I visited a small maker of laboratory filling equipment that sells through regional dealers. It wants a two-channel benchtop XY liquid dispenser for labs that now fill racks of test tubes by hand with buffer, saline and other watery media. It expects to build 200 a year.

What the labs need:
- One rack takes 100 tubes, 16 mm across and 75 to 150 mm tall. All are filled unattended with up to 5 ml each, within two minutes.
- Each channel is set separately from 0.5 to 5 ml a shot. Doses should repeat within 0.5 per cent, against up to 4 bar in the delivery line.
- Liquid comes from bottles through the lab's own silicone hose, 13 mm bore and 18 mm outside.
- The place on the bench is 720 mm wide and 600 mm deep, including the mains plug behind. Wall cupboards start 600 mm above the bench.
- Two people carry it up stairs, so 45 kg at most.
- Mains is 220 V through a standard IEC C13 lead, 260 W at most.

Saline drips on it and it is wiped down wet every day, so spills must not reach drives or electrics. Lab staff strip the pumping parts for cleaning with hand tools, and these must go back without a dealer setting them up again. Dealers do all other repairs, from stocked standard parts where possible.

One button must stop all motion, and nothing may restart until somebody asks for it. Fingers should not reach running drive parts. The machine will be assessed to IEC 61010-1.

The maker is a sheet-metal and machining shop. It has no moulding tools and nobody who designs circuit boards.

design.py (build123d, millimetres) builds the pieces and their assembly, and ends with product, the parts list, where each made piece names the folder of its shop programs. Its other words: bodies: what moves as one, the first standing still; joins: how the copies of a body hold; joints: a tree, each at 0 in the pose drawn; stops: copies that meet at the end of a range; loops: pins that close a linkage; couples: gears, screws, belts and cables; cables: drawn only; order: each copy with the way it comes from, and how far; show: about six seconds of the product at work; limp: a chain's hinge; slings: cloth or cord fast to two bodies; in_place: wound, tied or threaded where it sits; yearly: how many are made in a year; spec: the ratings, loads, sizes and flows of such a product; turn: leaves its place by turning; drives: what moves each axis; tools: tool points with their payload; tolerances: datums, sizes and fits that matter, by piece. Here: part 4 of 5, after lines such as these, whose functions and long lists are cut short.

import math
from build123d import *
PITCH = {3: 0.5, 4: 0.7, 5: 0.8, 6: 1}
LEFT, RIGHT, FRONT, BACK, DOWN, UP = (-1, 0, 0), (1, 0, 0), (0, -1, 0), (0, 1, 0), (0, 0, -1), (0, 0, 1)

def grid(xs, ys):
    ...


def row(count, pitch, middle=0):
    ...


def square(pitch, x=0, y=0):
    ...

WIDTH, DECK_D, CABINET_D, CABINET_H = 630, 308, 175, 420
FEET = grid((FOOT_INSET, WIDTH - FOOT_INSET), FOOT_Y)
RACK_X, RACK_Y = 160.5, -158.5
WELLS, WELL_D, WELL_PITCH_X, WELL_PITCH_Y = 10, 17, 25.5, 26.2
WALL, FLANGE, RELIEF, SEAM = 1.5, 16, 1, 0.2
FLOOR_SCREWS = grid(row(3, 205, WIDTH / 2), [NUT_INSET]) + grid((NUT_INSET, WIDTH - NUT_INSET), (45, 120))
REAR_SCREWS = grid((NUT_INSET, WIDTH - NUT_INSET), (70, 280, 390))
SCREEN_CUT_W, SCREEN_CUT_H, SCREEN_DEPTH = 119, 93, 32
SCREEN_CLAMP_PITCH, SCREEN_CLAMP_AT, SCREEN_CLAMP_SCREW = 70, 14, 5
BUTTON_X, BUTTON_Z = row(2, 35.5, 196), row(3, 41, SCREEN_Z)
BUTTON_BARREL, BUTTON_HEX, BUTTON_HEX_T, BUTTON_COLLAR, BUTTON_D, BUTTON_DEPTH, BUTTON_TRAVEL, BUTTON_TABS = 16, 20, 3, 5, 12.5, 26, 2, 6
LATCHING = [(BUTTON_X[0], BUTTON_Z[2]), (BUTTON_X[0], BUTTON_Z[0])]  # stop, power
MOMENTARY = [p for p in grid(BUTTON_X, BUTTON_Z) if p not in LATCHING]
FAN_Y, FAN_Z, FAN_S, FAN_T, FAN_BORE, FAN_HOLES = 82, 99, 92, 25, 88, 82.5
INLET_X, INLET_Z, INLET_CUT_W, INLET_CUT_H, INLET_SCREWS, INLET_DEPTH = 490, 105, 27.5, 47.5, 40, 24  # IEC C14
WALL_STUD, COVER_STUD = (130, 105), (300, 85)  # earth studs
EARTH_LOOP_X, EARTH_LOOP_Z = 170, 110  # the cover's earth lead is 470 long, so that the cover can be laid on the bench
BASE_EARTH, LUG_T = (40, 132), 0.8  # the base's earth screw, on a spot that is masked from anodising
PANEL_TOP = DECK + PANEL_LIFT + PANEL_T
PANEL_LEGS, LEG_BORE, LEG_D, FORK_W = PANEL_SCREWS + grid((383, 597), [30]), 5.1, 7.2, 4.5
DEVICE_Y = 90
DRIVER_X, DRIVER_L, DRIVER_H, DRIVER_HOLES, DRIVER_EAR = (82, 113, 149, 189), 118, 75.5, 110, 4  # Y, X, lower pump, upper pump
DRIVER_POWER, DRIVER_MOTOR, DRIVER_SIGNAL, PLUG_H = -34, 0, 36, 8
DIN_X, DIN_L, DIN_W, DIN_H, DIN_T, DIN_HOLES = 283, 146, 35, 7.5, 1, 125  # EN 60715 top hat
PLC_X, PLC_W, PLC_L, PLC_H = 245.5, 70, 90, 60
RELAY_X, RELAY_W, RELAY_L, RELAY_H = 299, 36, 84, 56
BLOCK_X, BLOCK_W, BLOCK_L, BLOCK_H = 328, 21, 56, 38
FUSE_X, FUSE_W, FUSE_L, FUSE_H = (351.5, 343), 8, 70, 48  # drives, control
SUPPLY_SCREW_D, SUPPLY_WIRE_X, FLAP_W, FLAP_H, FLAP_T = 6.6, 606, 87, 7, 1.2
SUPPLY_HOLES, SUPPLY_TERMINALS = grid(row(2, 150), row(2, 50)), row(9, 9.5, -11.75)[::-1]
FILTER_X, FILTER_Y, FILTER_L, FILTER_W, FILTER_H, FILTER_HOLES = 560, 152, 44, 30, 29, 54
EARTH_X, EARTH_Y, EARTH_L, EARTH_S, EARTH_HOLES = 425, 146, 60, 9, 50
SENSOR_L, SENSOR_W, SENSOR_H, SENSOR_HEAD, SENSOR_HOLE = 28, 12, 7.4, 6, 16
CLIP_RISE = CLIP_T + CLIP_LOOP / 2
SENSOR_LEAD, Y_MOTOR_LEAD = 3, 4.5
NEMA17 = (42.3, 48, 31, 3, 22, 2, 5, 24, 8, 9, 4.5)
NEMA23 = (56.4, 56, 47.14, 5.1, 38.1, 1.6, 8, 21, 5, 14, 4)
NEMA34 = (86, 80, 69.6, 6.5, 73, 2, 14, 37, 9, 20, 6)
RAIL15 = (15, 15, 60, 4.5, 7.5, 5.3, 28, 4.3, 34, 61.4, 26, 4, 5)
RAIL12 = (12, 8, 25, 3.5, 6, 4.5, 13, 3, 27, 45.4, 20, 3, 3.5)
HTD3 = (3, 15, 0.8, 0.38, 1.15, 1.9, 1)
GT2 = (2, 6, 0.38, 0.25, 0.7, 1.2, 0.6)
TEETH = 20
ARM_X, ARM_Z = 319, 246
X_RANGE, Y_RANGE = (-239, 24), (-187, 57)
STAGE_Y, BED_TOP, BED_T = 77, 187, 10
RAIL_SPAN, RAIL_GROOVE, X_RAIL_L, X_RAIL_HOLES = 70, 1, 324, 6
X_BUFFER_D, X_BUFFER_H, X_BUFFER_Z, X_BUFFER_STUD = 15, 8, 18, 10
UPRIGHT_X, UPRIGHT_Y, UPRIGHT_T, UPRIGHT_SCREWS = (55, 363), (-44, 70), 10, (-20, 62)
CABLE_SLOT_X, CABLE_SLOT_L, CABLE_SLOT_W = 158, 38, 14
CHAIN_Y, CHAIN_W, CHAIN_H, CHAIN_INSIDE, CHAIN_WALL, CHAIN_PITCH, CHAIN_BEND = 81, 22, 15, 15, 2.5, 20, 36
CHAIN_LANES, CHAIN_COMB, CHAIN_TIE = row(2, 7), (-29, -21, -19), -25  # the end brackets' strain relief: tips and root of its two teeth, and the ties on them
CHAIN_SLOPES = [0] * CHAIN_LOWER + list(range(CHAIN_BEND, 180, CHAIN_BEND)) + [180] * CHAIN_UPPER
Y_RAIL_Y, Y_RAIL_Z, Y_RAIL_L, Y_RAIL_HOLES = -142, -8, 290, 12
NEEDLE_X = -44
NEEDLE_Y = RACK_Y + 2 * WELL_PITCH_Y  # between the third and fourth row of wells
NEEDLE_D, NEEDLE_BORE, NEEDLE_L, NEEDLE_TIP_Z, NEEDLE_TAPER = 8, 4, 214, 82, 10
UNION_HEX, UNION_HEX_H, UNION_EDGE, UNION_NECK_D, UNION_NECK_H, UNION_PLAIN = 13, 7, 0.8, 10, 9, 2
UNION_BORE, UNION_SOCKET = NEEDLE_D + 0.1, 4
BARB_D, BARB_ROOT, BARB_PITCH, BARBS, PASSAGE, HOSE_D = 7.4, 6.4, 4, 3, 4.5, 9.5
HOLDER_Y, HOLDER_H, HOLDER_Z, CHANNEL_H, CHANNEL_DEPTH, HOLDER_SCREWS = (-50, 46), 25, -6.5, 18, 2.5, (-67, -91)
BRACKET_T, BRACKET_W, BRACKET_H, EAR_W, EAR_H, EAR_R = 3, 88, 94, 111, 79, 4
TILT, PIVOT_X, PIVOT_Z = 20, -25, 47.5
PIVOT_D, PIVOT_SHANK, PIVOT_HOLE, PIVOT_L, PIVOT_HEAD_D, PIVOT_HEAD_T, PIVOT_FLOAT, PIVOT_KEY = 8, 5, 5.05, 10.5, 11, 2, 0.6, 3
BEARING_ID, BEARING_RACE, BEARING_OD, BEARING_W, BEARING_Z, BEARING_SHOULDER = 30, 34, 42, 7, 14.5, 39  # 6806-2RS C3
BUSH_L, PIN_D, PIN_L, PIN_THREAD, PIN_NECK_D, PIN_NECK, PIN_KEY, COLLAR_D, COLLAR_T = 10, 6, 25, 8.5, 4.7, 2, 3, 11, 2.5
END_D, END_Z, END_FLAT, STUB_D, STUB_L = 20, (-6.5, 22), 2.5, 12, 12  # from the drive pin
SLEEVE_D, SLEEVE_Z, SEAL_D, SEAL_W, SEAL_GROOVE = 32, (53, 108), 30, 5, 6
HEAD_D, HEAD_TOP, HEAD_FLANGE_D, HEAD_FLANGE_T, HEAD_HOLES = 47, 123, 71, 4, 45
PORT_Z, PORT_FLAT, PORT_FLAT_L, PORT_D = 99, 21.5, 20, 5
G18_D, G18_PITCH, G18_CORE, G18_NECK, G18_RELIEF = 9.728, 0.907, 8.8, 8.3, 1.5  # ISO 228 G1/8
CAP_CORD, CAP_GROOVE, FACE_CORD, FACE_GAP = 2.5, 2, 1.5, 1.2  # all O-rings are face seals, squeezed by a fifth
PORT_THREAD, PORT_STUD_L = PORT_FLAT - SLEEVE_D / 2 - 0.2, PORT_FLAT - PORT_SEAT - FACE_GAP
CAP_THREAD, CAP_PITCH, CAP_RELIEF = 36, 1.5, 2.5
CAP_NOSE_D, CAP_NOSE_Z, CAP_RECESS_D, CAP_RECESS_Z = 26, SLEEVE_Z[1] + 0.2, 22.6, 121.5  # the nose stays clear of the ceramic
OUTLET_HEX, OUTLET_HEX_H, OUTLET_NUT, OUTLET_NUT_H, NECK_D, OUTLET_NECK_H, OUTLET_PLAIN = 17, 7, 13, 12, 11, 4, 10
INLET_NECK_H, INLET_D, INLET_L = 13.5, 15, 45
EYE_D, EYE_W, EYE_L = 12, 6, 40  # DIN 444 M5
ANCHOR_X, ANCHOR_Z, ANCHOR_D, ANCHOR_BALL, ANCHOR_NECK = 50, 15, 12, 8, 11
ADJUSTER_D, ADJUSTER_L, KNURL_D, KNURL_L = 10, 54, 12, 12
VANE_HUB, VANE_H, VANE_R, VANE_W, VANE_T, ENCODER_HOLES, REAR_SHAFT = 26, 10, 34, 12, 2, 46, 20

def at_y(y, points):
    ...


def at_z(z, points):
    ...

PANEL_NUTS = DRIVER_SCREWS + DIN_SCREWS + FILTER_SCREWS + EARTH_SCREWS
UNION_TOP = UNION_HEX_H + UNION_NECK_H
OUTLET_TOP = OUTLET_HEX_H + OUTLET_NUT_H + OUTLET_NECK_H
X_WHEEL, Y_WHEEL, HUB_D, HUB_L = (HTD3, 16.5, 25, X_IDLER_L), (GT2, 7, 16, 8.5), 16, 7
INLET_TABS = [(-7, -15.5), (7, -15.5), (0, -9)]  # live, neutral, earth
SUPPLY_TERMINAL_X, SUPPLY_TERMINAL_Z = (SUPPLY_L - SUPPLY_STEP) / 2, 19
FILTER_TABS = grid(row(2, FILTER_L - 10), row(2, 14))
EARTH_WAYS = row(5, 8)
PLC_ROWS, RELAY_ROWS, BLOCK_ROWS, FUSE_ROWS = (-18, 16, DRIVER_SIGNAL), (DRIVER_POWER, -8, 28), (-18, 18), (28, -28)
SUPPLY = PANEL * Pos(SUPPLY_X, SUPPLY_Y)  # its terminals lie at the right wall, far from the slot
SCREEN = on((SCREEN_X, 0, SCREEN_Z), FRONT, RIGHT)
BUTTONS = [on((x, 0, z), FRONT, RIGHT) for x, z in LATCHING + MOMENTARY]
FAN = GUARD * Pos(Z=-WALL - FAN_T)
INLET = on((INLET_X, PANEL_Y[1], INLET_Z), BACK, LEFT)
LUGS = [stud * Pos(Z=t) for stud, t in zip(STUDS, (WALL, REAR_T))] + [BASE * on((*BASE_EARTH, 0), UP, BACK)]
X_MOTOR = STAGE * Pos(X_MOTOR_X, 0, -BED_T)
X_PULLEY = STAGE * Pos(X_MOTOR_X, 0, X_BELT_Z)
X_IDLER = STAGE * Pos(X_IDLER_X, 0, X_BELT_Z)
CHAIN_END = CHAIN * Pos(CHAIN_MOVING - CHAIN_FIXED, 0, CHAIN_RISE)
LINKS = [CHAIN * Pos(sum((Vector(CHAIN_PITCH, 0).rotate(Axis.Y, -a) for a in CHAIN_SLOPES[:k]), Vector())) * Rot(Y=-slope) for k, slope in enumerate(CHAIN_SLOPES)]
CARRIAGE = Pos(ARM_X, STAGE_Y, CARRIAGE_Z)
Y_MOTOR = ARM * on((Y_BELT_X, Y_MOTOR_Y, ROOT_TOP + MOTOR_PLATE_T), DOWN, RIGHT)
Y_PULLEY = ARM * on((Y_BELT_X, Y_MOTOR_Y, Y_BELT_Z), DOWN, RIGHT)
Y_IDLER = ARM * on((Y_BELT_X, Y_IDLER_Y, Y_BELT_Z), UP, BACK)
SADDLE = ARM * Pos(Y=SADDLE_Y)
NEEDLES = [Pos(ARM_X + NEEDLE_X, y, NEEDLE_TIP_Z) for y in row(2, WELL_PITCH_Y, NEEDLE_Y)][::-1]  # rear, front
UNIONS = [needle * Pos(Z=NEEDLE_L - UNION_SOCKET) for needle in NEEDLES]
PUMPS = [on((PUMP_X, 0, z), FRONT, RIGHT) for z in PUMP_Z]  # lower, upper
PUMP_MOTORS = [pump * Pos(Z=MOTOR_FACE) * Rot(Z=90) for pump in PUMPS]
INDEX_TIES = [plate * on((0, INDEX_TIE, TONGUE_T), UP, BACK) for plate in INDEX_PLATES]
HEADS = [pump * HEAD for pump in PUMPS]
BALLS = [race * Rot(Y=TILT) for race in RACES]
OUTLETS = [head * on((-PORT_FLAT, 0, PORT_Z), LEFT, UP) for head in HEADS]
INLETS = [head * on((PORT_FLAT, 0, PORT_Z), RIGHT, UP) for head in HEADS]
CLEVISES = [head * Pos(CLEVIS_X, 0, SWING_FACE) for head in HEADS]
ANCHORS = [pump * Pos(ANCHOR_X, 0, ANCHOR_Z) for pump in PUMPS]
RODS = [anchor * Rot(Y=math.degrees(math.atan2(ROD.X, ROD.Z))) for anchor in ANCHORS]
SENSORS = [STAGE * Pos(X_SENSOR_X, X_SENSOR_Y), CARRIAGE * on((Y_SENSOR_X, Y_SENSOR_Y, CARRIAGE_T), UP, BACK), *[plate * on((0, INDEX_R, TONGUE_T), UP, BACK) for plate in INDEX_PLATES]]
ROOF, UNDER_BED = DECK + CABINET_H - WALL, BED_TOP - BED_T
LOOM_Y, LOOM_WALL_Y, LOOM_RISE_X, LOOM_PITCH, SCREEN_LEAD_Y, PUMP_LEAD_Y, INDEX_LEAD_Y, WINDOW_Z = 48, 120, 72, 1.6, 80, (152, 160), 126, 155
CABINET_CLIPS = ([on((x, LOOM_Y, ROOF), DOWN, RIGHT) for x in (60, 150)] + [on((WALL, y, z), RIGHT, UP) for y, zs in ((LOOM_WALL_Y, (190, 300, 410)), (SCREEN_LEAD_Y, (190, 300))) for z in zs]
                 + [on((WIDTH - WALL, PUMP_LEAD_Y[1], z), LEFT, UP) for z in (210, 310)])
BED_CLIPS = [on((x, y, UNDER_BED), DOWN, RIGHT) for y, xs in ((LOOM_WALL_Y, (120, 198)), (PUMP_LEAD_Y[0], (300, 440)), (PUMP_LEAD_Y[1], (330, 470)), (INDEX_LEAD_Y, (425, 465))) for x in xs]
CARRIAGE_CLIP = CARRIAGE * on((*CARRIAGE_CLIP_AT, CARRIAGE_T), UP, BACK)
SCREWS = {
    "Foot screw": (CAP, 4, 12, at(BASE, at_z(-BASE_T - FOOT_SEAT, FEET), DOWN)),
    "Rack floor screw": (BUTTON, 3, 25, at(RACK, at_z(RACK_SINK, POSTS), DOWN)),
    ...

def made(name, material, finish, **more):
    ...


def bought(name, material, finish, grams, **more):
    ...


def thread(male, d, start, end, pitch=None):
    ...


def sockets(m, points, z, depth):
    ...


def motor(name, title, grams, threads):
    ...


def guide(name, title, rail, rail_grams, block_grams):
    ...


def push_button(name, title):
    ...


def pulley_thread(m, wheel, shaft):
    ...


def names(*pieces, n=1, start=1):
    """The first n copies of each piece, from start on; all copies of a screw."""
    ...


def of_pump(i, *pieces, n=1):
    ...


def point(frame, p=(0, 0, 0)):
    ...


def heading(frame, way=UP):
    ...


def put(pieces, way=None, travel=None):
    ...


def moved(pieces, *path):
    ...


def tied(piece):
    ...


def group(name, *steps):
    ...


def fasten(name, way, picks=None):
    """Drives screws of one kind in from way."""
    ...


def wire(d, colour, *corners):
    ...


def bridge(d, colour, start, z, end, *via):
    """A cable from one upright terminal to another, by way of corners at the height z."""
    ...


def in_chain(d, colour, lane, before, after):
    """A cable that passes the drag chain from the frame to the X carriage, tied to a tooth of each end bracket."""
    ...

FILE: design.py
def hose(i, *bends):
    """Polyurethane 6.4 x 9.5 for 10 bar, from a pump's outlet over the bends to its needle; 625 (lower) and 530 long, so that it reaches the farthest well with the needle right up."""
    start, end = Vector(point(OUTLETS[i], (0, 0, OUTLET_TOP))), Vector(point(UNIONS[i], (0, 0, UNION_TOP)))
    out = Vector(heading(OUTLETS[i]))
    line = [start + out * 25, *map(Vector, bends), end + Vector(0, 0, 20)]
    head, needle = f"head {i + 1}", f"needle {i + 1}"
    arch = [[head if k < len(bends) / 2 else needle, tuple(p), tuple(((p - a).normalized() + (b - p).normalized()).normalized())] for k, (a, p, b) in enumerate(zip(line, line[1:], line[2:]))]
    return {"d": HOSE_D, "finish": "white plastic", "through": [[head, tuple(start), tuple(out)], [head, tuple(line[0]), tuple(out)], *arch, [needle, tuple(line[-1]), DOWN], [needle, tuple(end), DOWN]]}


def din_terminal(x, y, height):
    return x, DEVICE_Y + y, PANEL_TOP + DIN_H + height + PLUG_H


def plc(line, x):
    return din_terminal(PLC_X + x, PLC_ROWS[line], PLC_H)


def relay(line, x):
    return din_terminal(RELAY_X + x, RELAY_ROWS[line], RELAY_H)


def terminal(line, x):
    return din_terminal(BLOCK_X + x, BLOCK_ROWS[line], BLOCK_H)


def fuse(i, line):
    return din_terminal(FUSE_X[i], FUSE_ROWS[line], FUSE_H)


def driver(i, plug):
    return DRIVER_X[i], DEVICE_Y + plug, PANEL_TOP + DRIVER_H + PLUG_H


def supply(k, z):
    """Corners of a wire that leaves the supply's terminal k level, under the flap, and rises to z."""
    start = point(SUPPLY, (SUPPLY_TERMINAL_X + SUPPLY_SCREW_D / 2, SUPPLY_TERMINALS[k], SUPPLY_TERMINAL_Z))
    return [start, (SUPPLY_WIRE_X, *start[1:]), (SUPPLY_WIRE_X, start[1], z)]


def supply_wire(k, d, colour, lane, end):
    """From a 24 V terminal back over the supply, and round behind the right upright."""
    start, x, y = supply(k, 80), UPRIGHT_X[1] + 14 + 4 * lane, 152 + 4 * lane
    return wire(d, colour, *start, *at_z(80, [(x, start[0][1]), (x, y), (end[0], y)]), *at_z(124, [(end[0], y), end[:2]]), end)


def mains_wire(k, colour, z, end, *via):
    """From a mains terminal of the supply, by way of corners at the height z, to an upright terminal."""
    return wire(2.5, colour, *supply(k, z), *at_z(z, [*via, end[:2]]), end)


def motor_socket(frame, size):
    return point(frame, (0, -size[0] / 2 - 5, size[9] / 2 - size[1]))


def button_wires(k, *ends):
    """A button's two wires in the loom of three by four: along the roof, down the left wall, through the left upright and under the bed to their terminals."""
    (column, level), wires = (LATCHING + MOMENTARY)[k], []
    for n, (tab, end) in enumerate(zip(row(2, BUTTON_TABS), ends)):
        x, y, z = point(BUTTONS[k], (tab, 0, -BUTTON_DEPTH - 7))
        a, b = -row(3, LOOM_PITCH)[BUTTON_Z.index(level)], row(4, LOOM_PITCH)[2 * BUTTON_X.index(column) + n]
        front, back, wall, rise, bed = LOOM_Y + a, LOOM_WALL_Y + b, WALL + CLIP_RISE + a, LOOM_RISE_X - a, UNDER_BED - CLIP_RISE + a
        wires.append(wire(1.5, "white", (x, y, z), (x, front, z), *at_z(ROOF - CLIP_RISE + b, [(x, front), (wall, front), (wall, back)]),
                          *at_y(back, [(wall, WINDOW_Z + a), (rise, WINDOW_Z + a), (rise, bed), (end[0] - 12, bed)]), (*end[:2], WINDOW_Z), end))
    return wires


def pump_motor_wire(i, x):
    """From its driver along the rear of the bed's underside, and at x to the motor."""
    start, end, y, z = driver(2 + i, DRIVER_MOTOR), motor_socket(PUMP_MOTORS[i], NEMA34), PUMP_LEAD_Y[i], UNDER_BED - CLIP_RISE
    return wire(6, "black", start, *at_z(159, [start[:2], (start[0] + 40, y)]), (start[0] + 85, y, z), (x, y, z), *[(x, y, end[2])] * i, (x, *end[1:]), end)


def index_wire(i, *via):
    """From a pump's sensor straight away from the vane, through the tie on its plate and two clips under the bed to the PLC."""
    start, tie, end = SENSOR_ENDS[2 + i], point(INDEX_TIES[i], (0, 0, SENSOR_LEAD / 2)), plc(0, -16 - 5 * i)
    y, z, low = INDEX_LEAD_Y + row(2, SENSOR_LEAD + 0.4)[i], UNDER_BED - CLIP_RISE, 140 + 4 * i
    lead = wire(SENSOR_LEAD, "black", tie, (*tie[:2], tie[2] - 20), *via, (via[-1][0], y, z), (410, y, z), *at_z(low, [(378, 110 + 4 * i), (353, 95), (end[0], 95), end[:2]]), end)
    return {**lead, "through": [["frame", start, DOWN], *lead["through"]]}


LIVE, NEUTRAL, EARTH = (point(INLET, (x, y, -INLET_DEPTH - 8)) for x, y in INLET_TABS)
FILTER_ENDS = [(FILTER_X + x, FILTER_Y + y, PANEL_TOP + FILTER_H + 7) for x, y in FILTER_TABS]
EARTH_ENDS = [(EARTH_X + x, EARTH_Y, PANEL_TOP + EARTH_S) for x in EARTH_WAYS]
LUG_ENDS = [point(lug, (17, 0, 2.3)) for lug in LUGS]
SENSOR_ENDS = [point(sensor, (SENSOR_L - SENSOR_HEAD, 0, SENSOR_H / 2)) for sensor in SENSORS]
SCREEN_END = point(SCREEN, (-25, -25, -SCREEN_DEPTH - 6))
FAN_ENDS = [point(FAN, (FAN_S / 2, y, 6)) for y in (-6, -3)]

LANE_Y, CLIP_END = [STAGE_Y + CHAIN_Y + y for y in CHAIN_LANES], point(CARRIAGE_CLIP, (0, 0, CLIP_RISE))
X_MOTOR_END, Y_MOTOR_END = motor_socket(X_MOTOR * Rot(Z=-90), NEMA23), motor_socket(Y_MOTOR, NEMA17)

ALUMINIUM, STAINLESS, WETTED = ("aluminium 6061-T6", "aluminium"), ("stainless steel 304", "stainless steel"), ("stainless steel 316", "stainless steel")
HARD_ALUMINIUM, TURNED, ACRYLIC = ("aluminium 7075-T6", "aluminium"), ("stainless steel 303", "stainless steel"), ("acrylic", "clear")
CAP_THREADS = ((0, 0, SLEEVE_Z[1] + CAP_GROOVE + 2.5), (0, 0, HEAD_TOP - CAP_RELIEF), CAP_PITCH)
PORT_STUD = [thread(True, G18_D, (0, 0, -G18_RELIEF), (0, 0, -PORT_THREAD), G18_PITCH)]
SCREEN_NAME = "4.3 inch touch screen, 480 x 272, 24 V 4 W, RS-485, with panel clamps"
INLET_NAME = "IEC C14 power entry module 250 V 10 A, two-pole switch and T 3.15 A fuse, screw flange"
FAN_NAME, GUARD_NAME = "fan 92 x 92 x 25, 24 V 3 W, 87 m3/h, solid frame", "fan guard 92 with filter mat"
SUPPLY_NAME, TIE_NAME = "enclosed power supply 24 V 350 W, 14.6 A, 215 x 115 x 30", "nylon cable tie, 2.5 wide, drawn tight and cut off"
BEARING_NAME = "thin section ball bearing 6806-2RS C3, 30 x 42 x 7, stainless, sealed, 2.9 kN"  # it faces the open crank, which is wiped down wet
CERAMIC_NAME = "matched alumina plunger and sleeve 22, 6 ml a turn"
SPHERICAL_NAME = "spherical plain bearing GE8-FW, 8 x 19 x 11, tilts 21 degrees, stainless, PTFE lined"
FUSE_NAME = "fuse terminal block 5 x 20 with a T {} A fuse, keyed plugs, clips on a DIN rail"
ANCHOR_NAME, Y_IDLER_NAME = "axial ball joint M5, stainless", "toothed idler GT2, 20 teeth, 6 mm belt, with stainless ball bearings, bore 3"
PUMP_NUMBERS = (0, 1)
*CLIPS, MOVING_CLIP = names("Cable clip", n=len(CABINET_CLIPS + BED_CLIPS) + 1)


def pump_steps(i):
    """One pump's drive is built on the bench, where a press backs the front bearing's inner ring, and drives the rear bearing by both rings. Its bracket is swung to 0 for the two left screws."""
    head, side, rod = heading(HEADS[i]), heading(HEADS[i], RIGHT), heading(RODS[i])
    other, rear = heading(HEADS[i], LEFT), heading(HEADS[i], DOWN)

    def one(*pieces):
        return of_pump(i, *pieces)

    def picks(n):
        return range(i * n + 1, (i + 1) * n + 1)

    return [
        group(f"crank {i + 1}", put(one("Crank cup")), group(f"ball {i + 1}", put(one("Spherical bearing race", "Spherical bearing ball")), put(one("Pin bush"), side, 15)), put(f"@ball {i + 1}", RIGHT, 20),
              moved(one("Drive pin"), heading(HEADS[i], (-13.1, 0, 0)), heading(HEADS[i], (0, 0, 8.5)), (0, -35, 0))),
        group(f"flange {i + 1}", put(one("Bearing flange")), put(one("Crank bearing outer ring", "Crank bearing inner ring"), FRONT, 20), put(one("Bearing circlip"), FRONT, 15),
              put(f"@crank {i + 1}", FRONT, 45), put(one("Rear bearing outer ring", "Rear bearing inner ring"), BACK, 12)),
        group(f"swing bracket {i + 1}", put(one("Swing bracket")), put(f"Lock nut-{2 * i + 1}", UP, 5), put(f"Lock nut-{2 * i + 2}", DOWN, 5)),
        group(f"pump drive {i + 1}", put(one("Fixed bracket")), put(f"@flange {i + 1}", FRONT, 80), fasten("Flange screw", BACK, picks(4)), put(f"@swing bracket {i + 1}", head, 70),
              put(f"Pivot screw-{2 * i + 1}", DOWN, 20), moved(f"Pivot nut-{2 * i + 1}", (0, 0, 8), (-40, 0, 0)), put(f"Pivot screw-{2 * i + 2}", UP, 20), moved(f"Pivot nut-{2 * i + 2}", (0, 0, -8), (-40, 0, 0)),
              put(f"Lock washer-{2 * i + 1}", DOWN, 5), fasten("Lock screw", DOWN, [2 * i + 1]), put(f"Lock washer-{2 * i + 2}", UP, 5), fasten("Lock screw", UP, [2 * i + 2])),
        put(f"@pump drive {i + 1}", FRONT, 20), fasten("Bracket screw", FRONT, picks(4)),
        group(f"pump motor {i + 1}", put(one("Pump motor caps", "Pump motor stator", "Pump motor rotor")), put(one("Crank key"), RIGHT, 10),
              put(one("Index plate"), BACK, 25), fasten("Index plate screw", BACK, picks(2)), put(f"Inductive sensor-{i + 3}", BACK, 30), fasten("Sensor screw", BACK, [i + 3]), tied(f"Sensor cable tie-{i + 3}"),
              put(one("Index vane"), BACK, 20), fasten("Vane set screw", RIGHT, picks(1))),
        put(f"@pump motor {i + 1}", BACK, 50), put(one("Crank set screw"), LEFT, 45), fasten("Pump motor screw", BACK, picks(4)),
        group(f"plunger {i + 1}", put(one("Plunger end")), put(one("Cross pin"), side, 22), put(one("Ceramic plunger"), head, 20)),
        group(f"head {i + 1}", put(one("Pump housing")), put(one("Sleeve pin"), side, 15), put(one("Sleeve O-ring"), head, 80), put(one("Ceramic sleeve"), head, 80), put(one("Cap O-ring"), head, 20), put(one("Pump cap"), head, 20),
              put(f"Port O-ring-{i + 1}", other, 15), put(one("Outlet fitting"), other, 15), put(f"Port O-ring-{i + 3}", side, 15), put(one("Inlet fitting"), side, 15),
              put(one("Lip seal"), rear, 15), put(one("Seal gland"), rear, 10), put(f"@plunger {i + 1}", rear, 75)),
        {**put(f"@head {i + 1}", head, 80), "aside": {f"Drive pin-{i + 1}": heading(HEADS[i], (PIN_THREAD + 0.3, 0, 0))}}, fasten("Head screw", head, picks(4)),
        put(one("Anchor socket", "Anchor stud"), FRONT, 15), put(one("Adjuster sleeve"), rod, 15), put(one("Eye bolt"), rod, 10),
        put(one("Clevis"), head, 15), fasten("Clevis screw", head, picks(2)), put(one("Clevis pin"), UP, 20),
    ]


def pump_bodies(i):
    return {f"crank {i + 1}": of_pump(i, "Pump motor rotor", "Crank key", "Crank cup", "Crank set screw", "Crank bearing inner ring", "Rear bearing inner ring", "Spherical bearing race", "Index vane", "Vane set screw"),
            f"head {i + 1}": of_pump(i, "Swing bracket", "Pump housing", "Ceramic sleeve", "Sleeve pin", "Sleeve O-ring", "Lip seal", "Seal gland", "Cap O-ring", "Pump cap", "Outlet fitting", "Inlet fitting", "Clevis", "Clevis pin")
            + of_pump(i, "Pivot screw", "Pivot nut", "Lock screw", "Lock washer", "Lock nut", "Clevis screw", n=2) + of_pump(i, "Head screw", n=4) + [f"Port O-ring-{i + 1}", f"Port O-ring-{i + 3}", f"Hose clamp-{i + 1}"],
            f"plunger {i + 1}": of_pump(i, "Ceramic plunger", "Plunger end", "Cross pin", "Drive pin"),
            f"ball {i + 1}": of_pump(i, "Spherical bearing ball", "Pin bush"),
            f"eye bolt {i + 1}": of_pump(i, "Eye bolt"),
            f"adjuster {i + 1}": of_pump(i, "Adjuster sleeve", "Anchor stud"),
            f"needle {i + 1}": of_pump(i, "Needle", "Needle union") + [f"Hose clamp-{i + 3}"]}


def pump_joints(i):
    n = i + 1
    return [{"name": f"pump {n}", "type": "hinge", "on": "frame", "moves": f"crank {n}", "at": point(PUMPS[i], (0, 0, BEARING_Z)), "axis": FRONT},
            {"name": f"tilt {n}", "type": "hinge", "on": "frame", "moves": f"head {n}", "at": point(PUMPS[i], (PIVOT_X, 0, PIVOT_Z)), "axis": UP, "range": [0, TILT], "holds_by": [f"Lock washer-{2 * n}", f"Fixed bracket-{n}"]},
            {"name": f"plunger {n}", "type": "turn-slide", "on": f"head {n}", "moves": f"plunger {n}", "at": point(HEADS[i], (0, 0, PORT_Z)), "axis": heading(HEADS[i])},
            {"name": f"ball {n}", "type": "slide", "on": f"plunger {n}", "moves": f"ball {n}", "at": point(BALLS[i]), "axis": heading(BALLS[i])},
            {"name": f"eye bolt {n}", "type": "hinge", "on": f"head {n}", "moves": f"eye bolt {n}", "at": point(CLEVISES[i]), "axis": UP},
            {"name": f"adjuster {n}", "type": "screw", "on": f"eye bolt {n}", "moves": f"adjuster {n}", "at": point(RODS[i], (0, 0, ANCHOR_NECK + ADJUSTER_L)), "axis": heading(RODS[i]), "pitch": PITCH[5]},
            {"name": f"needle {n}", "type": "slide", "on": "y slider", "moves": f"needle {n}", "at": (*point(NEEDLES[i])[:2], ARM_Z + HOLDER_Z), "axis": UP, "range": [NEEDLE_DROP, NEEDLE_LIFT], "comes_out": True, "holds_by": ["Needle clamp-1", f"Needle-{n}"]}]


def pump_flows(i):
    """The plunger's flat joins the chamber to the inlet on the way out and to the outlet on the way in, never to both."""
    chamber, pump = point(HEADS[i], (0, 0, CAP_RECESS_Z - 1)), f"pump {i + 1}"
    return [{"of": "water", "bar": 1, "in": point(INLETS[i], (0, 0, INLET_L - 2)), "out": chamber, "open": {pump: 270}, "shut": {pump: 90}, "bore": 3},
            {"of": "water", "bar": 4, "in": chamber, "out": point(OUTLETS[i], (0, 0, OUTLET_HEX_H)), "open": {pump: 90}, "shut": {pump: 270}, "bore": 3},
            {"of": "water", "bar": 4, "in": point(UNIONS[i], (0, 0, UNION_HEX_H)), "out": point(NEEDLES[i], (0, 0, 2)), "bore": 3}]


NEEDLE_DROP = ARM_Z + HOLDER_Z + HOLDER_H / 2 - NEEDLE_TIP_Z - NEEDLE_L + UNION_SOCKET
NEEDLE_LIFT = ARM_Z + HOLDER_Z - HOLDER_H / 2 - NEEDLE_TIP_Z - NEEDLE_TAPER
FIRST_WELL = RACK_X + (WELLS - 1) / 2 * WELL_PITCH_X - ARM_X - NEEDLE_X
DOSE = [{"move": {"pump 1": 360 * k, "pump 2": 360 * k}, "seconds": 0.6} for k in range(1, 5)]

product = {
    "name": "Benchtop XY liquid dispenser with two valveless ceramic pumps",
    "yearly": 200,
    "pieces": {
        **made("Base plate", *ALUMINIUM), **made("Tray locator", "ABS", "black plastic"),
        **made("Rack floor", *ACRYLIC), **made("Rack plate", *ACRYLIC), **made("Rack spacer", *TURNED), **made("Rack post", *TURNED),
        **made("Cabinet", *STAINLESS), **made("Drip strip", *STAINLESS), **made("Rear cover", *STAINLESS), **made("Inlet canopy", *STAINLESS), **made("Electrical plate", "galvanised steel DX51D", "zinc steel"),
        **made("Upright", *ALUMINIUM), **made("X bed", *ALUMINIUM), **made("X stop", *ALUMINIUM), **made("Tensioner", *ALUMINIUM), **made("X carriage", *ALUMINIUM), **made("X belt jaw", *ALUMINIUM), **made("X belt clamp", *ALUMINIUM),
        **made("Bellows tray", *STAINLESS), **made("Bellows cheek", *STAINLESS), **made("Slider guard", *STAINLESS), **made("Chain bracket", *STAINLESS),
        **made("Arm root", *ALUMINIUM), **made("Arm spine", *ALUMINIUM), **made("Y stop", *ALUMINIUM), **made("Y motor plate", *ALUMINIUM), **made("Idler plate", *STAINLESS), **made("Arm cover", *STAINLESS), **made("Belt guard", *STAINLESS), **made("End cap", *ALUMINIUM),
        **made("Saddle", *ALUMINIUM), **made("Y belt jaw", *ALUMINIUM), **made("Slider", *STAINLESS), **made("Home dog", *STAINLESS), **made("Needle holder", *HARD_ALUMINIUM), **made("Needle clamp", *HARD_ALUMINIUM),
        **made("Needle", *WETTED), **made("Needle union", *WETTED),
        **made("Pump plate", *ALUMINIUM), **made("Fixed bracket", *STAINLESS), **made("Swing bracket", *STAINLESS), **made("Bearing flange", *ALUMINIUM), **made("Crank cup", *ALUMINIUM),
        **made("Index vane", *TURNED), **made("Plunger end", *WETTED, threads=[thread(False, 6, (END_FLAT, 0, 0), (-END_D / 2, 0, 0))]), **made("Seal gland", *WETTED), **made("Clevis", *STAINLESS), **made("Adjuster sleeve", *TURNED),
        **made("Pump housing", *WETTED, threads=[thread(False, CAP_THREAD, *CAP_THREADS), *[thread(False, G18_D, (s * PORT_FLAT, 0, PORT_Z), (s * SLEEVE_D / 2, 0, PORT_Z), G18_PITCH) for s in (-1, 1)]]),
        **made("Pump cap", *WETTED, threads=[thread(True, CAP_THREAD, *CAP_THREADS)]),
        **made("Outlet fitting", *WETTED, threads=PORT_STUD), **made("Inlet fitting", *WETTED, threads=PORT_STUD),
        **made("Pump panel", *STAINLESS), **made("Drive pin", "stainless steel 420", "ground steel", threads=[thread(True, 6, (0, 0, -PIN_NECK), (0, 0, -PIN_THREAD))]),
        **made("Pivot screw", *TURNED, threads=[thread(True, PIVOT_SHANK, (0, 0, 1 - BRACKET_T), (0, 0, -PIVOT_L))]), **made("Index plate", *STAINLESS),

        **{name: {"bought": f"{standard} M{m}x{length}", "finish": "blackened steel" if name in ("Small plate screw", "End cap screw") else "stainless steel"} for name, (standard, m, length, _) in SCREWS.items()},
        **{name: {"bought": part, "material": "stainless steel 420", "finish": "stainless steel"}  # hardened, to clinch in stainless sheet
           for name, part in (("Floor nut", "CLINCH M4"), ("Rear nut", "CLINCH M4"), ("Lock nut", "CLINCH M4"), ("Chain nut", "CLINCH M3"), ("Earth stud", "STUD M4x12"))},
        **{name: {"bought": "ISO4032 M4", "finish": "stainless steel"} for name in ("Fan nut", "Vent nut", "Needle clamp nut")},
        "Electrical plate nut": {"bought": "CLINCH M4"}, "Earth nut": {"bought": "ISO10511 M4", "finish": "stainless steel"}, "Pivot nut": {"bought": "ISO7040 M5", "finish": "stainless steel"}, "Inlet nut": {"bought": "ISO4032 M3"},
        "Idler washer": {"bought": "ISO7089 M5"}, "Lock washer": {"bought": "ISO7089 M4", "finish": "stainless steel"}, "Needle clamp washer": {"bought": "DIN137 M4", "finish": "stainless steel"},
        "Root dowel": {"bought": "ISO2338 4x12"}, "Spine dowel": {"bought": "ISO2338 4x16"}, "Clevis pin": {"bought": "ISO2338 5x16"},
        **{name: {"bought": f"ISO2338 {size}", "material": "stainless steel 303", "finish": "stainless steel"} for name, size in (("Rack pin", "6x10"), ("Cross pin", "3x18"), ("Sleeve pin", "3x8"))},
        **{f"Idler bearing {ring} ring": {"bought": "BEARING 685"} for ring in ("inner", "outer")},
        **{f"Rear bearing {ring} ring": {"bought": "BEARING 6805"} for ring in ("inner", "outer")},
        **{f"Crank bearing {ring} ring": bought(BEARING_NAME, "stainless steel 440C", "ground steel", grams) for ring, grams in (("inner", 10), ("outer", 15))},
        "Cap O-ring": {"bought": "ORING 26x2.5", "material": "rubber FKM"}, "Port O-ring": {"bought": "ORING 5x1.5", "material": "rubber FKM"}, "Sleeve O-ring": {"bought": "ORING 25x1.5", "material": "rubber FKM"},
        "Y bumper": {"bought": "FOOT 10x3"},
        "Foot": bought("rubber foot 33 x 22 with steel washer, screw hole M4, 25 kg", "rubber", "black rubber", 20),
        "Earth lug": bought("crimp cable lug for an M4 stud, 1 mm2", "tinned copper", "tin", 1),
        "Mains inlet": bought(INLET_NAME, "pa6", "black plastic", 28), "Mains rocker": bought(INLET_NAME, "pc", "red plastic", 1.5),
        "Touch screen": bought(SCREEN_NAME, "ABS", "black plastic", 220), "Screen glass": bought(SCREEN_NAME, "glass", "light grey plastic", 20), "Screen clamp": bought(SCREEN_NAME, "steel", "zinc steel", 5, threads=sockets(4, [(0, SCREEN_CLAMP_SCREW)], 4 - SCREEN_CLAMP_AT, 8)),
        **push_button("Latching", "stainless push button 16 mm, hexagon head, latching, 24 V 3 A"), **push_button("Momentary", "stainless push button 16 mm, hexagon head, momentary, 24 V 3 A"),
        "Fan frame": bought(FAN_NAME, "pbt, glass-filled", "black plastic", 50), "Fan rotor": bought(FAN_NAME, "pbt, glass-filled", "dark grey plastic", 34),
        "Fan guard": bought(GUARD_NAME, "ABS", "black plastic", 28), "Filter mat": bought(GUARD_NAME, "foam", "grey foam", 2),
        "Vent guard": bought("fan guard 92, plastic", "ABS", "black plastic", 16),
        "Electrical plate spacer": bought("self-clinching standoff 5.1 clear x 8, steel", "steel", "zinc steel", 1.3),
        "Electrical plate stud": bought("keyhole standoff M4 x 6 with a stud, for sheet of 2", "steel", "zinc steel", 3.6, threads=[thread(True, 4, (0, 0, 0), (0, 0, -8))]),
        "Cable clip": bought("self-adhesive cable tie mount 19 x 19, with a tie of 3.6", "pa6", "white plastic", 1.3),
        "Motor cable tie": bought(TIE_NAME, "pa6", "white plastic", 0.15), "Sensor cable tie": bought(TIE_NAME, "pa6", "white plastic", 0.15),
        "Power supply": bought(SUPPLY_NAME, "aluminium", "aluminium", 760, threads=sockets(4, SUPPLY_HOLES, 0, -4)), "Terminal cover": bought(SUPPLY_NAME, "pc", "clear", 2.6),
        "Mains filter": bought("EMC filter module 250 V 3 A, choke and capacitors in a plastic case", "pa6", "black plastic", 70),
        "Earth bar": bought("earth terminal bar, brass, 5 ways", "brass", "brass", 30),
        "Axis driver": bought("stepper driver 20 to 50 V, 4.2 A, step and direction", "aluminium", "black paint", 230),
        "Stepper driver": bought("stepper driver 20 to 50 V, 5.6 A, step and direction", "aluminium", "black paint", 280),
        "DIN rail": bought(f"top-hat rail EN 60715, 35 x 7.5, {DIN_L} long", "steel", "zinc steel", 48),
        "PLC": bought("PLC 24 V 5 W, 12 inputs, 4 pulse outputs of 200 kHz, RS-485, keyed plugs, clips on a DIN rail", "ABS", "light grey plastic", 260),
        "Drive relay": bought("four-pole relay 24 V 3 W coil, 16 A, force-guided contacts, keyed plugs, clips on a DIN rail", "pa6", "light grey plastic", 170),
        "Terminal block": bought("distribution terminal block 24 A, 2 rows, keyed plugs, clips on a DIN rail", "pa6", "grey plastic", 50),
        "Drive fuse": bought(FUSE_NAME.format(10), "pa6", "black plastic", 22), "Control fuse": bought(FUSE_NAME.format(2), "pa6", "black plastic", 22),
        "Inductive sensor": bought("flat inductive sensor 24 V, NPN, 4 mm range", "pbt", "black plastic", 6),
        **motor("X", "stepper motor NEMA 23, 56 long, D shaft 8, 2.8 A, 1.2 N m, with lead socket", 700, []),
        **motor("Y", "stepper motor NEMA 17, 48 long, D shaft 5, 2 A, 0.55 N m, with lead socket", 370, sockets(3, square(NEMA17[2]), 0, 4.5)),
        **motor("Pump", "stepper motor NEMA 34, 80 long, keyed shaft 14, rear shaft and encoder holes, 5.5 A, 4.5 N m, with lead socket", 2300, sockets(3, grid([0], row(2, ENCODER_HOLES)), -NEMA34[1], -8)),
        "X pulley": bought("timing pulley HTD 3M, 20 teeth, 15 mm belt, bore 8, one set screw", "aluminium 6061", "aluminium", 14, threads=pulley_thread(4, X_WHEEL, NEMA23[6])),
        "Y pulley": bought("timing pulley GT2, 20 teeth, 6 mm belt, bore 5, one set screw", "aluminium 6061", "aluminium", 6, threads=pulley_thread(3, Y_WHEEL, NEMA17[6])),
        "X idler": bought("toothed idler HTD 3M, 20 teeth, 15 mm belt, for two 685 bearings", "aluminium 6061", "aluminium", 10),
        "Y idler": bought(Y_IDLER_NAME, "aluminium 6061", "aluminium", 3), "Y idler sleeve": bought(Y_IDLER_NAME, "stainless steel 420", "stainless steel", 1),
        "Idler spacer": bought("round spacer M5 x 9, bore 5.1, outside 6.8, steel", "steel", "steel", 1.1), "Idler shim": bought("bearing shim 5 x 7 x 1, steel", "steel", "steel", 0.1),
        "X belt": bought("timing belt round-tooth 3 mm, 15 wide, endless, 900 long, 300 teeth", "rubber", "black rubber", 32, flexible=True),
        "Y belt": bought("timing belt round-tooth 2 mm, 6 wide, endless, 700 long, 350 teeth", "rubber", "black rubber", 5, flexible=True),
        **guide("X", f"profile rail and carriage 15, standard, {X_RAIL_L} long, 11.4 kN", RAIL15, 475, 180),
        **guide("Y", f"profile rail and carriage miniature 12, long, {Y_RAIL_L} long, 3.72 kN", RAIL12, 186, 54),
        "X buffer": bought("rubber stop buffer 15 x 8 M4, one stud 10 mm", "rubber", "black rubber", 4, threads=[thread(True, 4, (0, 0, 0), (0, 0, -X_BUFFER_STUD))]),
        "Left bellows": bought("pleated way cover 105 high, 22 pleats of 0.2 cloth, 300 open, 24 shut, left", "fabric", "black fabric", 45),
        "Right bellows": bought("pleated way cover 105 high, 22 pleats of 0.2 cloth, 300 open, 24 shut, right", "fabric", "black fabric", 45),
        **{f"Drag chain {part}": bought("drag chain 10 x 15, bend radius 28, 13 links, pivoting end brackets with strain relief teeth", "pa6", "black plastic", 3) for part in ("fixed end", "link", "moving end")},
        "Crank key": bought("parallel key 5 x 5 x 20, DIN 6885 form A, stainless", "stainless steel 304", "stainless steel", 3.7),
        "Spherical bearing race": bought(SPHERICAL_NAME, "stainless steel", "stainless steel", 5), "Spherical bearing ball": bought(SPHERICAL_NAME, "stainless steel", "ground steel", 10),
        "Pin bush": bought("wrapped composite bush 6 x 8 x 10, bronze backed, PTFE lined", "bronze with PTFE lining", "bronze", 1.7),
        "Bearing circlip": bought("flat wire snap ring for bores SB 42, 2.3 x 1.5, groove 43.2 x 1.6, stainless", "stainless spring steel 301", "stainless steel", 3.4, flexible=True),
        "Hose clamp": bought("stepless ear hose clamp 10.5, band 5 x 0.5, stainless", "stainless steel 304", "stainless steel", 0.8),
        "Ceramic plunger": bought(CERAMIC_NAME, "alumina ceramic", "white ceramic", 140), "Ceramic sleeve": bought(CERAMIC_NAME, "alumina ceramic", "white ceramic", 95),
        "Lip seal": bought("rod seal 22 x 30 x 5, FKM U-cup", "rubber FKM", "black rubber", 2),
        "Eye bolt": bought("eye bolt DIN 444 M5 x 40, threaded to the eye", "stainless steel 304", "stainless steel", 9, threads=[thread(True, 5, (0, 0, -EYE_D / 2), (0, 0, -EYE_L))]),
        "Anchor socket": bought(ANCHOR_NAME, "stainless steel 303", "stainless steel", 12, threads=[thread(True, 5, (0, 0, BRACKET_T - ANCHOR_Z), (0, 0, BRACKET_T - ANCHOR_Z - 12))]),
        "Anchor stud": bought(ANCHOR_NAME, "stainless steel 303", "stainless steel", 5, threads=[thread(True, 5, (0, 0, ANCHOR_NECK), (0, 0, ANCHOR_NECK + 6))]),
    },
    "bodies": {
        "frame": ["Base plate-1"],
        "x carriage": names("X carriage", "X block screw", "X belt jaw", "X jaw screw", "X belt clamp", "X clamp screw", "Slider guard", "Cheek screw", "Chain bracket", "Chain bracket screw", "Arm root", "Root dowel", "Root bolt",
                            "Arm spine", "Spine dowel", "Spine screw", "Spine bolt", "Y motor plate", "Y motor caps", "Y motor stator", "Y motor screw", "Idler plate", "Idler plate screw", "Y idler sleeve", "Y idler axle", "Y belt",
                            "Y rail", "Y rail screw", "Y stop", "Y stop screw", "Arm cover", "Arm cover screw", "Belt guard", "Belt guard screw", "End cap", "End cap screw", "Drag chain moving end")
        + names("X block", "Bellows cheek", "Y bumper", "Chain nut", n=2) + names("Chain screw", n=2, start=3) + names("Inductive sensor", "Sensor screw", "Motor cable tie", "Sensor cable tie", start=2) + [MOVING_CLIP],
        "y slider": names("Y block", "Saddle", "Saddle screw", "Y belt jaw", "Y jaw screw", "Slider", "Slider screw", "Home dog", "Dog screw", "Needle holder", "Holder screw", "Needle clamp", "Needle clamp screw", "Needle clamp nut") + names("Needle clamp washer", n=2),
        "x rotor": names("X motor rotor", "X pulley", "X pulley screw"),
        "x idler": names("X idler") + names("Idler bearing outer ring", n=2),
        "y rotor": names("Y motor rotor", "Y pulley", "Y pulley screw"),
        "y idler": names("Y idler"),
        "fan rotor": names("Fan rotor"),
        **{f"link {k}": [f"Drag chain link-{k}"] for k in range(1, len(LINKS) + 1)},
        **{f"button {k + 1}": [cap] for k, cap in enumerate(names("Latching button", n=2) + names("Momentary button", n=4))},
        **pump_bodies(0), **pump_bodies(1),
    },
    "joins": [
        ["Tray locator-1", "Base plate-1", "glue"], ["Rack floor-1", "Base plate-1", "rests"], ["Rack pin-1", "Base plate-1", "press"],
        ["Drip strip-1", "Cabinet-1", "weld"],  # TIG, tight from end to end, and ground flush with the roof's other seams
        ["Inlet canopy-1", "Rear cover-1", "weld"],
        ["Pump panel-1", "Pump plate-1", "glue"],  # a film of silicone sealant, which also closes the seam
        *[[clip, "Cabinet-1" if k < len(CABINET_CLIPS) else "X bed-1", "glue"] for k, clip in enumerate(CLIPS)], [MOVING_CLIP, "X carriage-1", "glue"],
        *[[f"{kind} cable tie-{k + 1}", f"Drag chain {end} end-1", "tie"] for kind in ("Motor", "Sensor") for k, end in enumerate(("fixed", "moving"))],
        *[[f"Sensor cable tie-{i + 3}", f"Index plate-{i + 1}", "tie"] for i in PUMP_NUMBERS],
        *[[nut, "Cabinet-1", "press"] for nut in names("Floor nut", n=len(FLOOR_SCREWS)) + names("Rear nut", n=len(REAR_SCREWS)) + ["Earth stud-1"]],
        *[[nut, f"Swing bracket-{i + 1}", "press"] for i in PUMP_NUMBERS for nut in of_pump(i, "Lock nut", n=2)],
        *[[nut, "Electrical plate-1", "press"] for nut in names("Electrical plate nut", n=len(PANEL_NUTS)) + names("Electrical plate spacer", n=len(PANEL_LEGS))],
        *[[nut, "Chain bracket-1", "press"] for nut in names("Chain nut", n=2)], ["Earth stud-2", "Rear cover-1", "press"],
        *[[module, "DIN rail-1", "snap"] for module in names("PLC", "Drive relay", "Terminal block", "Drive fuse", "Control fuse")],
        *[[ring, "X idler-1", "press"] for ring in names("Idler bearing outer ring", n=2)],
        ["Root dowel-1", "X carriage-1", "press"], ["Spine dowel-1", "Arm spine-1", "press"], ["Y bumper-1", "End cap-1", "glue"], ["Y bumper-2", "Y stop-1", "glue"],
        *[[bellows, end, "glue"] for k, bellows in enumerate(names("Left bellows", "Right bellows")) for end in ("Bellows tray-1", f"Bellows cheek-{k + 1}")],
        ["Screen glass-1", "Touch screen-1", "glue"],
        # Epoxy bonds the plunger, outside the liquid; medium threadlocker holds the drive pin, and strong the anchor stud
        *[[*of_pump(i, a, b), how] for i in PUMP_NUMBERS for a, b, how in (
            ("Crank bearing outer ring", "Bearing flange", "press"), ("Rear bearing outer ring", "Bearing flange", "press"), ("Crank bearing inner ring", "Crank cup", "press"), ("Rear bearing inner ring", "Crank cup", "press"),
            ("Spherical bearing race", "Crank cup", "press"), ("Pin bush", "Spherical bearing ball", "press"), ("Cross pin", "Plunger end", "press"),
            ("Ceramic plunger", "Plunger end", "glue"), ("Drive pin", "Plunger end", "glue"), ("Sleeve pin", "Pump housing", "press"), ("Clevis pin", "Clevis", "press"), ("Anchor stud", "Adjuster sleeve", "glue"), ("Needle union", "Needle", "weld"))],
    ],
    "joints": [
        {"name": "x", "type": "slide", "on": "frame", "moves": "x carriage", "at": point(CARRIAGE), "axis": RIGHT, "range": X_RANGE},
        {"name": "y", "type": "slide", "on": "x carriage", "moves": "y slider", "at": point(SADDLE, (0, 0, Y_RAIL_Z)), "axis": BACK, "range": Y_RANGE},
        {"name": "x motor", "type": "hinge", "on": "frame", "moves": "x rotor", "at": point(X_PULLEY), "axis": UP},
        {"name": "x idler", "type": "hinge", "on": "frame", "moves": "x idler", "at": point(X_IDLER), "axis": UP},
        {"name": "y motor", "type": "hinge", "on": "x carriage", "moves": "y rotor", "at": point(Y_PULLEY), "axis": UP},
        {"name": "y idler", "type": "hinge", "on": "x carriage", "moves": "y idler", "at": point(Y_IDLER), "axis": UP},
        {"name": "fan", "type": "hinge", "on": "frame", "moves": "fan rotor", "at": point(FAN), "axis": LEFT},
        *pump_joints(0), *pump_joints(1),
        *[{"name": f"link {k + 1}", "type": "hinge", "on": f"link {k}" if k else "frame", "moves": f"link {k + 1}", "at": point(link), "axis": FRONT, "range": [-45 - bend if k else 0, 45 - bend], "limp": True}
          for k, (link, bend) in enumerate(zip(LINKS, (b - a for a, b in zip([0, *CHAIN_SLOPES], CHAIN_SLOPES))))],
        *[{"name": f"button {k + 1}", "type": "slide", "on": "frame", "moves": f"button {k + 1}", "at": point(button), "axis": BACK, "range": [0, BUTTON_TRAVEL]} for k, button in enumerate(BUTTONS)],
    ],
    "stops": [
        {"joint": "x", "at": X_RANGE[0], "between": ["X block-2", "X buffer-1"]}, {"joint": "x", "at": X_RANGE[1], "between": ["X block-2", "X buffer-2"]},
        {"joint": "y", "at": Y_RANGE[0], "between": ["Y block-1", "Y bumper-1"]}, {"joint": "y", "at": Y_RANGE[1], "between": ["Y block-1", "Y bumper-2"]},
        *[{"joint": f"needle {i + 1}", "at": NEEDLE_DROP, "between": [f"Needle union-{i + 1}", "Needle holder-1"]} for i in PUMP_NUMBERS],
        *[{"joint": f"tilt {i + 1}", "at": end, "between": [f"Lock screw-{2 * i + 2}", f"Fixed bracket-{i + 1}"]} for i in PUMP_NUMBERS for end in (0, TILT)],
    ],
    "loops": [loop for i in PUMP_NUMBERS for loop in (
        {"type": "ball", "between": [f"ball {i + 1}", f"crank {i + 1}"], "at": point(BALLS[i]), "axis": heading(BALLS[i])},
        {"type": "ball", "between": [f"adjuster {i + 1}", "frame"], "at": point(ANCHORS[i]), "axis": heading(RODS[i])})]
    + [{"between": [f"link {len(LINKS)}", "x carriage"], "at": point(CHAIN_END), "axis": FRONT}],
    # The belts run with their pulleys and are tightened to 35 N (X) and 15 N (Y); each is listed with the body that carries its pulleys
    "couples": [
        {"follows": "x motor", "drive": "x", "ratio": 360 / (TEETH * HTD3[0]), "between": ["X pulley-1", "X belt jaw-1"], "belt": "X belt-1"},
        {"follows": "x idler", "drive": "x motor", "ratio": 1, "between": ["X idler-1", "X pulley-1"], "belt": "X belt-1"},
        {"follows": "y motor", "drive": "y", "ratio": -360 / (TEETH * GT2[0]), "between": ["Y pulley-1", "Y belt jaw-1"], "belt": "Y belt-1"},
        {"follows": "y idler", "drive": "y motor", "ratio": 1, "between": ["Y idler-1", "Y pulley-1"], "belt": "Y belt-1"},
    ],
    "slings": [[piece, "frame", "x carriage"] for piece in names("Left bellows", "Right bellows")],
    "drives": [
        {"joint": "x", "by": ["X motor stator-1", "X motor rotor-1"], "rated": 60, "peak": 125, "speed": 300},
        {"joint": "y", "by": ["Y motor stator-1", "Y motor rotor-1"], "rated": 26, "peak": 60, "speed": 250},
        *[{"joint": f"pump {i + 1}", "by": of_pump(i, "Pump motor stator", "Pump motor rotor"), "rated": 1.8, "peak": 3.2, "speed": 1800} for i in PUMP_NUMBERS],  # on 24 V and 5.6 A peak
    ],
    "tools": [{"on": "Needle holder-1", "at": (ARM_X + NEEDLE_X, NEEDLE_Y, NEEDLE_TIP_Z), "payload_kg": 0.5}],
    # Mains, 220 V 1.5 A: fused inlet with its two-pole switch, filter, supply, all on the electrical plate; 1 mm2. Inlet, supply, base, cabinet and rear cover meet at the earth bar.
    # 24 V 14.6 A: minus goes to row 0 of the terminal block in 2.5 mm2, and plus to two fuses:
    #   drive rail, 9 A at most, fuse T 10 A, 2.5 mm2: with its minus through relay poles 1 and 2 to drivers 1 (Y, 2 A), 2 (X, 2.8 A), 3 and 4 (pumps, 5.6 A), each by a pair of 1 mm2;
    #   control rail, 0.7 A, fuse T 2 A, 0.35 mm2: through the latching power button to row 1, which feeds the fan, the stop button and the PLC; the PLC feeds the screen and the four sensors.
    # The relay's coil lies behind the latching stop button and holds itself by pole 3, across which the reset button (top right) is wired.
    # So stop, power off or a mains failure cuts all four drivers, and they stay off until reset is pressed. No axis has a brake or an encoder.
    # Pole 4 tells the PLC: when it opens, the PLC ends its pulses and drops the job, and after a reset it waits for start and homes all axes first.
    # Each motor has a four-core cable from its driver, and each driver a step, direction and enable cable from a pulse output of the PLC.
    # PLC inputs: X home, Y home, two pump indexes, three buttons, the relay. The Y motor and Y home cables run in the drag chain, tied at both its ends.
    # Every lead that leaves the electrical plate ends there in a keyed plug or a push-on terminal.
    # The first two are the hoses, each clamped on its barbs at both ends.
    "cables": [
        hose(0, (403, -89, 188), (398, -52, 191), (401, -22, 215), (407, -14, 253), (397, -18, 288), (380, -42, 326), (364, -73, 337), (332, -146, 355), (314, -148, 405), (298, -113, 420), (287, -86, 397)),
        hose(1, (393, -121, 362), (362, -148, 374), (351, -189, 374), (346, -233, 372), (324, -269, 378), (286, -275, 404), (267, -243, 422), (266, -199, 416), (272, -160, 400), (273, -129, 370)),
        wire(2.5, "brown", LIVE, (LIVE[0], 122, LIVE[2]), *at_z(104, [(520, 122), (520, FILTER_ENDS[1][1]), FILTER_ENDS[1][:2]]), FILTER_ENDS[1]),
        wire(2.5, "blue", NEUTRAL, (NEUTRAL[0], 114, NEUTRAL[2]), (FILTER_ENDS[0][0], 114, 96), (*FILTER_ENDS[0][:2], 96), FILTER_ENDS[0]),
        wire(2.5, "green", EARTH, (EARTH[0], 122, EARTH[2]), (EARTH_ENDS[4][0], 122, EARTH[2]), (*EARTH_ENDS[4][:2], EARTH[2]), EARTH_ENDS[4]),
        mains_wire(8, "brown", 98, FILTER_ENDS[3], (596, 80), (596, FILTER_ENDS[3][1])),
        mains_wire(7, "blue", 92, FILTER_ENDS[2]),
        mains_wire(6, "green", 85, EARTH_ENDS[1], (EARTH_ENDS[1][0] + 60, 70)),
        wire(2.5, "green", EARTH_ENDS[2], *at_z(WALL_STUD[1], [EARTH_ENDS[2][:2], (500, 92), (LUG_ENDS[0][0], 92)]), LUG_ENDS[0]),
        wire(2.5, "green", EARTH_ENDS[3], *at_z(EARTH_LOOP_Z, [EARTH_ENDS[3][:2], (EARTH_ENDS[3][0], 168), (EARTH_LOOP_X, 168)]), (EARTH_LOOP_X, *LUG_ENDS[1][1:]), LUG_ENDS[1]),
        wire(2.5, "green", LUG_ENDS[2], (BASE_EARTH[0], 163, LUG_ENDS[2][2]), *at_z(68, [(BASE_EARTH[0], 163), (EARTH_ENDS[0][0], 163), EARTH_ENDS[0][:2]]), EARTH_ENDS[0]),
        supply_wire(0, 3, "red", 2, fuse(0, 0)), supply_wire(1, 2.5, "red", 1, fuse(1, 0)), supply_wire(3, 3, "black", 0, terminal(0, 8)),
        bridge(3, "red", fuse(0, 1), 133, relay(1, 6)),
        bridge(3, "black", terminal(0, 4), 123, relay(1, 13)),
        bridge(1.5, "black", terminal(0, -1), 118, relay(2, 14)),
        bridge(1.5, "black", terminal(0, -4), 127, plc(1, 30)), bridge(1.5, "red", terminal(1, -5), 131, plc(1, 26), (plc(1, 26)[0] + 10, 112)),

        bridge(3, "grey", relay(1, -12), 127, plc(0, 22)),
        *[bridge(5, "grey", relay(0, 12 - 8 * i), 159 - 6 * i, driver(i, DRIVER_POWER)) for i in range(4)],
        *[bridge(4, "grey", plc(2, 6 - 12 * i), 152 - 5 * i, driver(i, DRIVER_SIGNAL)) for i in range(4)],
        in_chain(Y_MOTOR_LEAD, "black", CHAIN_LANES[0], [driver(0, DRIVER_MOTOR), *at_z(158, [driver(0, DRIVER_MOTOR)[:2], *grid((DRIVER_X[0], CABLE_SLOT_X - 3), [LANE_Y[0]])])],
                 [(266, LANE_Y[0], Y_MOTOR_END[2]), (Y_MOTOR_END[0], 110, Y_MOTOR_END[2]), Y_MOTOR_END]),
        wire(5, "black", driver(1, DRIVER_MOTOR), *at_z(170, [driver(1, DRIVER_MOTOR)[:2], (170, 65), (318, 65)]), (353, X_MOTOR_END[1], 140), (400, *X_MOTOR_END[1:]), X_MOTOR_END),
        pump_motor_wire(0, 604), pump_motor_wire(1, WIDTH - WALL - CLIP_RISE),
        wire(SENSOR_LEAD, "black", SENSOR_ENDS[0], *at_z(SENSOR_ENDS[0][2], [(114, SENSOR_ENDS[0][1]), (128, 159), (148, 159)]), *at_z(164.5, [(148, 159), (135, 130), (150, 105), (plc(0, -31)[0], 105), plc(0, -31)[:2]]), plc(0, -31)),
        in_chain(SENSOR_LEAD, "black", CHAIN_LANES[1], [plc(0, -26), *at_z(164.5, [plc(0, -26)[:2], (plc(0, -26)[0], 138), (CABLE_SLOT_X + 6, 138), (CABLE_SLOT_X + 6, LANE_Y[1])])],
                 [*at_z(CLIP_END[2], [(270, LANE_Y[1]), (CLIP_END[0], 118), (CLIP_END[0], 102)]), (SENSOR_ENDS[1][0], 87, SENSOR_ENDS[1][2]), SENSOR_ENDS[1]]),
        index_wire(0, (505, 110, 111), (490, 120, 140)), index_wire(1, (505, 120, 264), (492, 135, 240)),
        *button_wires(0, terminal(1, -1.5), relay(2, -12)), *button_wires(1, fuse(1, 1), terminal(1, 2)), *button_wires(5, relay(2, -4), relay(2, 4)),
        *[lead for k in (2, 3, 4) for lead in button_wires(k, plc(0, 8 * k - 22), plc(0, 8 * k - 18))],
        wire(5, "grey", SCREEN_END, *at_y(SCREEN_LEAD_Y, [SCREEN_END[::2], (WALL + CLIP_RISE, SCREEN_END[2]), (WALL + CLIP_RISE, WINDOW_Z), (58, WINDOW_Z)]), (88, plc(1, 0)[1], 136), (*plc(1, -30)[:2], 136), plc(1, -30)),
        *[wire(1.5, colour, tab, *at_z(tab[2], [(tab[0], 153), (end[0], 153), end[:2]]), end) for tab, colour, end in zip(FAN_ENDS, ("red", "black"), (terminal(1, 6), terminal(0, -8)))],
    ],
    "order": [
        put("Base plate-1"), put(names("Foot", n=len(FEET)), DOWN, 10), fasten("Foot screw", DOWN), put("Tray locator-1", UP, 10), put("Rack pin-1", UP, 10), put("Earth lug-3", UP, 10), fasten("Earth screw", UP),
        group("electrics", put("Electrical plate-1"), put(names("Electrical plate nut", n=len(PANEL_NUTS)), DOWN, 5), put(names("Electrical plate spacer", n=len(PANEL_LEGS)), UP, 10),
              put(names("Power supply", "Terminal cover"), UP, 10), fasten("Supply screw", DOWN), put("DIN rail-1", UP, 10), fasten("DIN rail screw", UP),
              put(names("Drive fuse", "Control fuse", "Terminal block", "Drive relay", "PLC"), UP, 40), put(names("Axis driver", "Stepper driver", n=2), UP, 90), fasten("Driver screw", UP),
              put("Mains filter-1", UP, 40), fasten("Filter screw", UP), put("Earth bar-1", UP, 40), fasten("Earth bar screw", UP),
              put(names("Mains inlet", "Mains rocker"), BACK, 40), fasten("Inlet screw", BACK), put(names("Inlet nut", n=2), FRONT, 35)),
        put(names("Upright", n=2), UP, 100), fasten("Upright screw", DOWN),
        put(names("Electrical plate stud", n=2), UP, 12), put("@electrics", BACK, 165), fasten("Electrical plate screw", UP),
        group("x motor", put(names("X motor caps", "X motor stator", "X motor rotor")), put("X pulley-1", UP, 25), fasten("X pulley screw", RIGHT)),
        group("x idler", put("X idler-1"), put(["Idler bearing inner ring-1", "Idler bearing outer ring-1"], DOWN, 10), put("Idler spacer-1", UP, 20), put(["Idler bearing inner ring-2", "Idler bearing outer ring-2"], UP, 10)),
        group("x bed", put("X bed-1"), put(CLIPS[len(CABINET_CLIPS):], DOWN, 10), put("@x motor", DOWN, 40), fasten("X motor screw", DOWN), put("Idler washer-1", UP, 10), put("Idler shim-1", UP, 10), put("@x idler", UP, 25), put("Idler shim-2", UP, 10),
              put("Tensioner-1", DOWN, 10), fasten("X idler axle", UP)),
        put("@x bed", UP, 70), fasten("Bed screw", UP), {"put": ["X belt-1"], "in_place": "wound"}, fasten("Jack screw", RIGHT),
        put("X belt jaw-1", UP, 30), put("X belt clamp-1", FRONT, 15), fasten("X clamp screw", FRONT),
        put(names("X rail", n=2), UP, 25), fasten("X rail screw", UP), put(names("X block", n=2), RIGHT, 90),
        *[step for k, way in ((1, RIGHT), (2, LEFT)) for step in (group(f"x stop {k}", put(f"X stop-{k}"), put(f"X buffer-{k}", way, 14)), put(f"@x stop {k}", UP, 30))], fasten("X stop screw", UP),
        put("Inductive sensor-1", UP, 20), fasten("Sensor screw", UP, [1]),
        put("X carriage-1", UP, 10), fasten("X block screw", UP), fasten("X jaw screw", UP), put("Root dowel-1", UP, 10), put("Inductive sensor-2", UP, 10), fasten("Sensor screw", UP, [2]),
        group("chain bracket", put("Chain bracket-1"), put(names("Chain nut", n=2), DOWN, 5)), put("@chain bracket", BACK, 40), fasten("Chain bracket screw", BACK), put(names("Drag chain fixed end", "Drag chain moving end"), BACK, 30), fasten("Chain screw", UP),
        *[{"put": [link], "in_place": "opened"} for link in names("Drag chain link", n=len(LINKS))],
        *[tied(tie) for tie in names("Motor cable tie", "Sensor cable tie", n=2)], put(MOVING_CLIP, UP, 10),
        group("arm", put("Arm spine-1"), put("Spine dowel-1", RIGHT, 12), put("Arm root-1", RIGHT, 12), fasten("Spine screw", LEFT), put("Y rail-1", LEFT, 10), fasten("Y rail screw", LEFT), put("Y block-1", FRONT, 245),
              group("y stop", put("Y stop-1"), put("Y bumper-2", FRONT, 10)), put("@y stop", LEFT, 12), fasten("Y stop screw", LEFT),
              put("Idler plate-1", UP, 10), fasten("Idler plate screw", UP), put(names("Y idler", "Y idler sleeve"), UP, 10), fasten("Y idler axle", UP)),
        put("@arm", UP, 50), fasten("Spine bolt", UP),
        group("y motor", put(names("Y motor caps", "Y motor stator", "Y motor rotor")), put("Y pulley-1", DOWN, 25), fasten("Y pulley screw", RIGHT), put("Y motor plate-1", DOWN, 30), fasten("Y motor screw", DOWN)),
        put("@y motor", UP, 25), fasten("Root bolt", UP), {"put": ["Y belt-1"], "in_place": "wound"},
        put("Bellows tray-1", FRONT, 320), fasten("Tray screw", FRONT), put(names("Left bellows", "Right bellows"), FRONT, 20), put(names("Bellows cheek", n=2), FRONT, 50),
        moved("Slider guard-1", (0, 15, 0), (-40, 0, 0)), fasten("Cheek screw", LEFT, [1, 2]), fasten("Cheek screw", RIGHT, [3, 4]),
        group("cabinet", put("Cabinet-1"), put("Drip strip-1", BACK, 10), put(names("Floor nut", n=len(FLOOR_SCREWS)), UP, 5), put(names("Rear nut", n=len(REAR_SCREWS)), FRONT, 5),
              moved("Pump plate-1", (0, 20, 0), (-30, 0, -12), (0, 150, 0)), fasten("Small plate screw", FRONT), fasten("Large plate screw", FRONT), put("Pump panel-1", FRONT, 10),
              *[put(clip, heading(place), 15) for clip, place in zip(CLIPS, CABINET_CLIPS)],
              put("Earth stud-1", RIGHT, 15), put("Earth lug-1", LEFT, 15), put("Earth nut-1", LEFT, 15),
              put(names("Touch screen", "Screen glass"), FRONT, 45), moved(names("Screen clamp", n=2), (0, -3.5, 0), (0, 0, 5), (0, 60, 0), (0, 0, -20), (0, 120, 0)), moved(names("Screen clamp", n=2, start=3), (0, -3.5, 0), (0, 0, -5), (0, 180, 0)), fasten("Screen clamp screw", BACK),
              *[put(names(f"{kind} switch", f"{kind} button", start=k + 1), FRONT, 40) for kind, n in (("Latching", 2), ("Momentary", 4)) for k in range(n)],
              put(names("Latching switch nut", n=2) + names("Momentary switch nut", n=4), BACK, 40),
              put(names("Fan frame", "Fan rotor"), RIGHT, 20), put(names("Fan guard", "Filter mat"), LEFT, 10), fasten("Fan screw", LEFT), put(names("Fan nut", n=4), RIGHT, 10),
              put("Vent guard-1", RIGHT, 10), fasten("Vent screw", RIGHT), put(names("Vent nut", n=4), LEFT, 10),
              *pump_steps(0), *pump_steps(1)),
        put("@cabinet", FRONT, 490), fasten("Cabinet screw", DOWN),
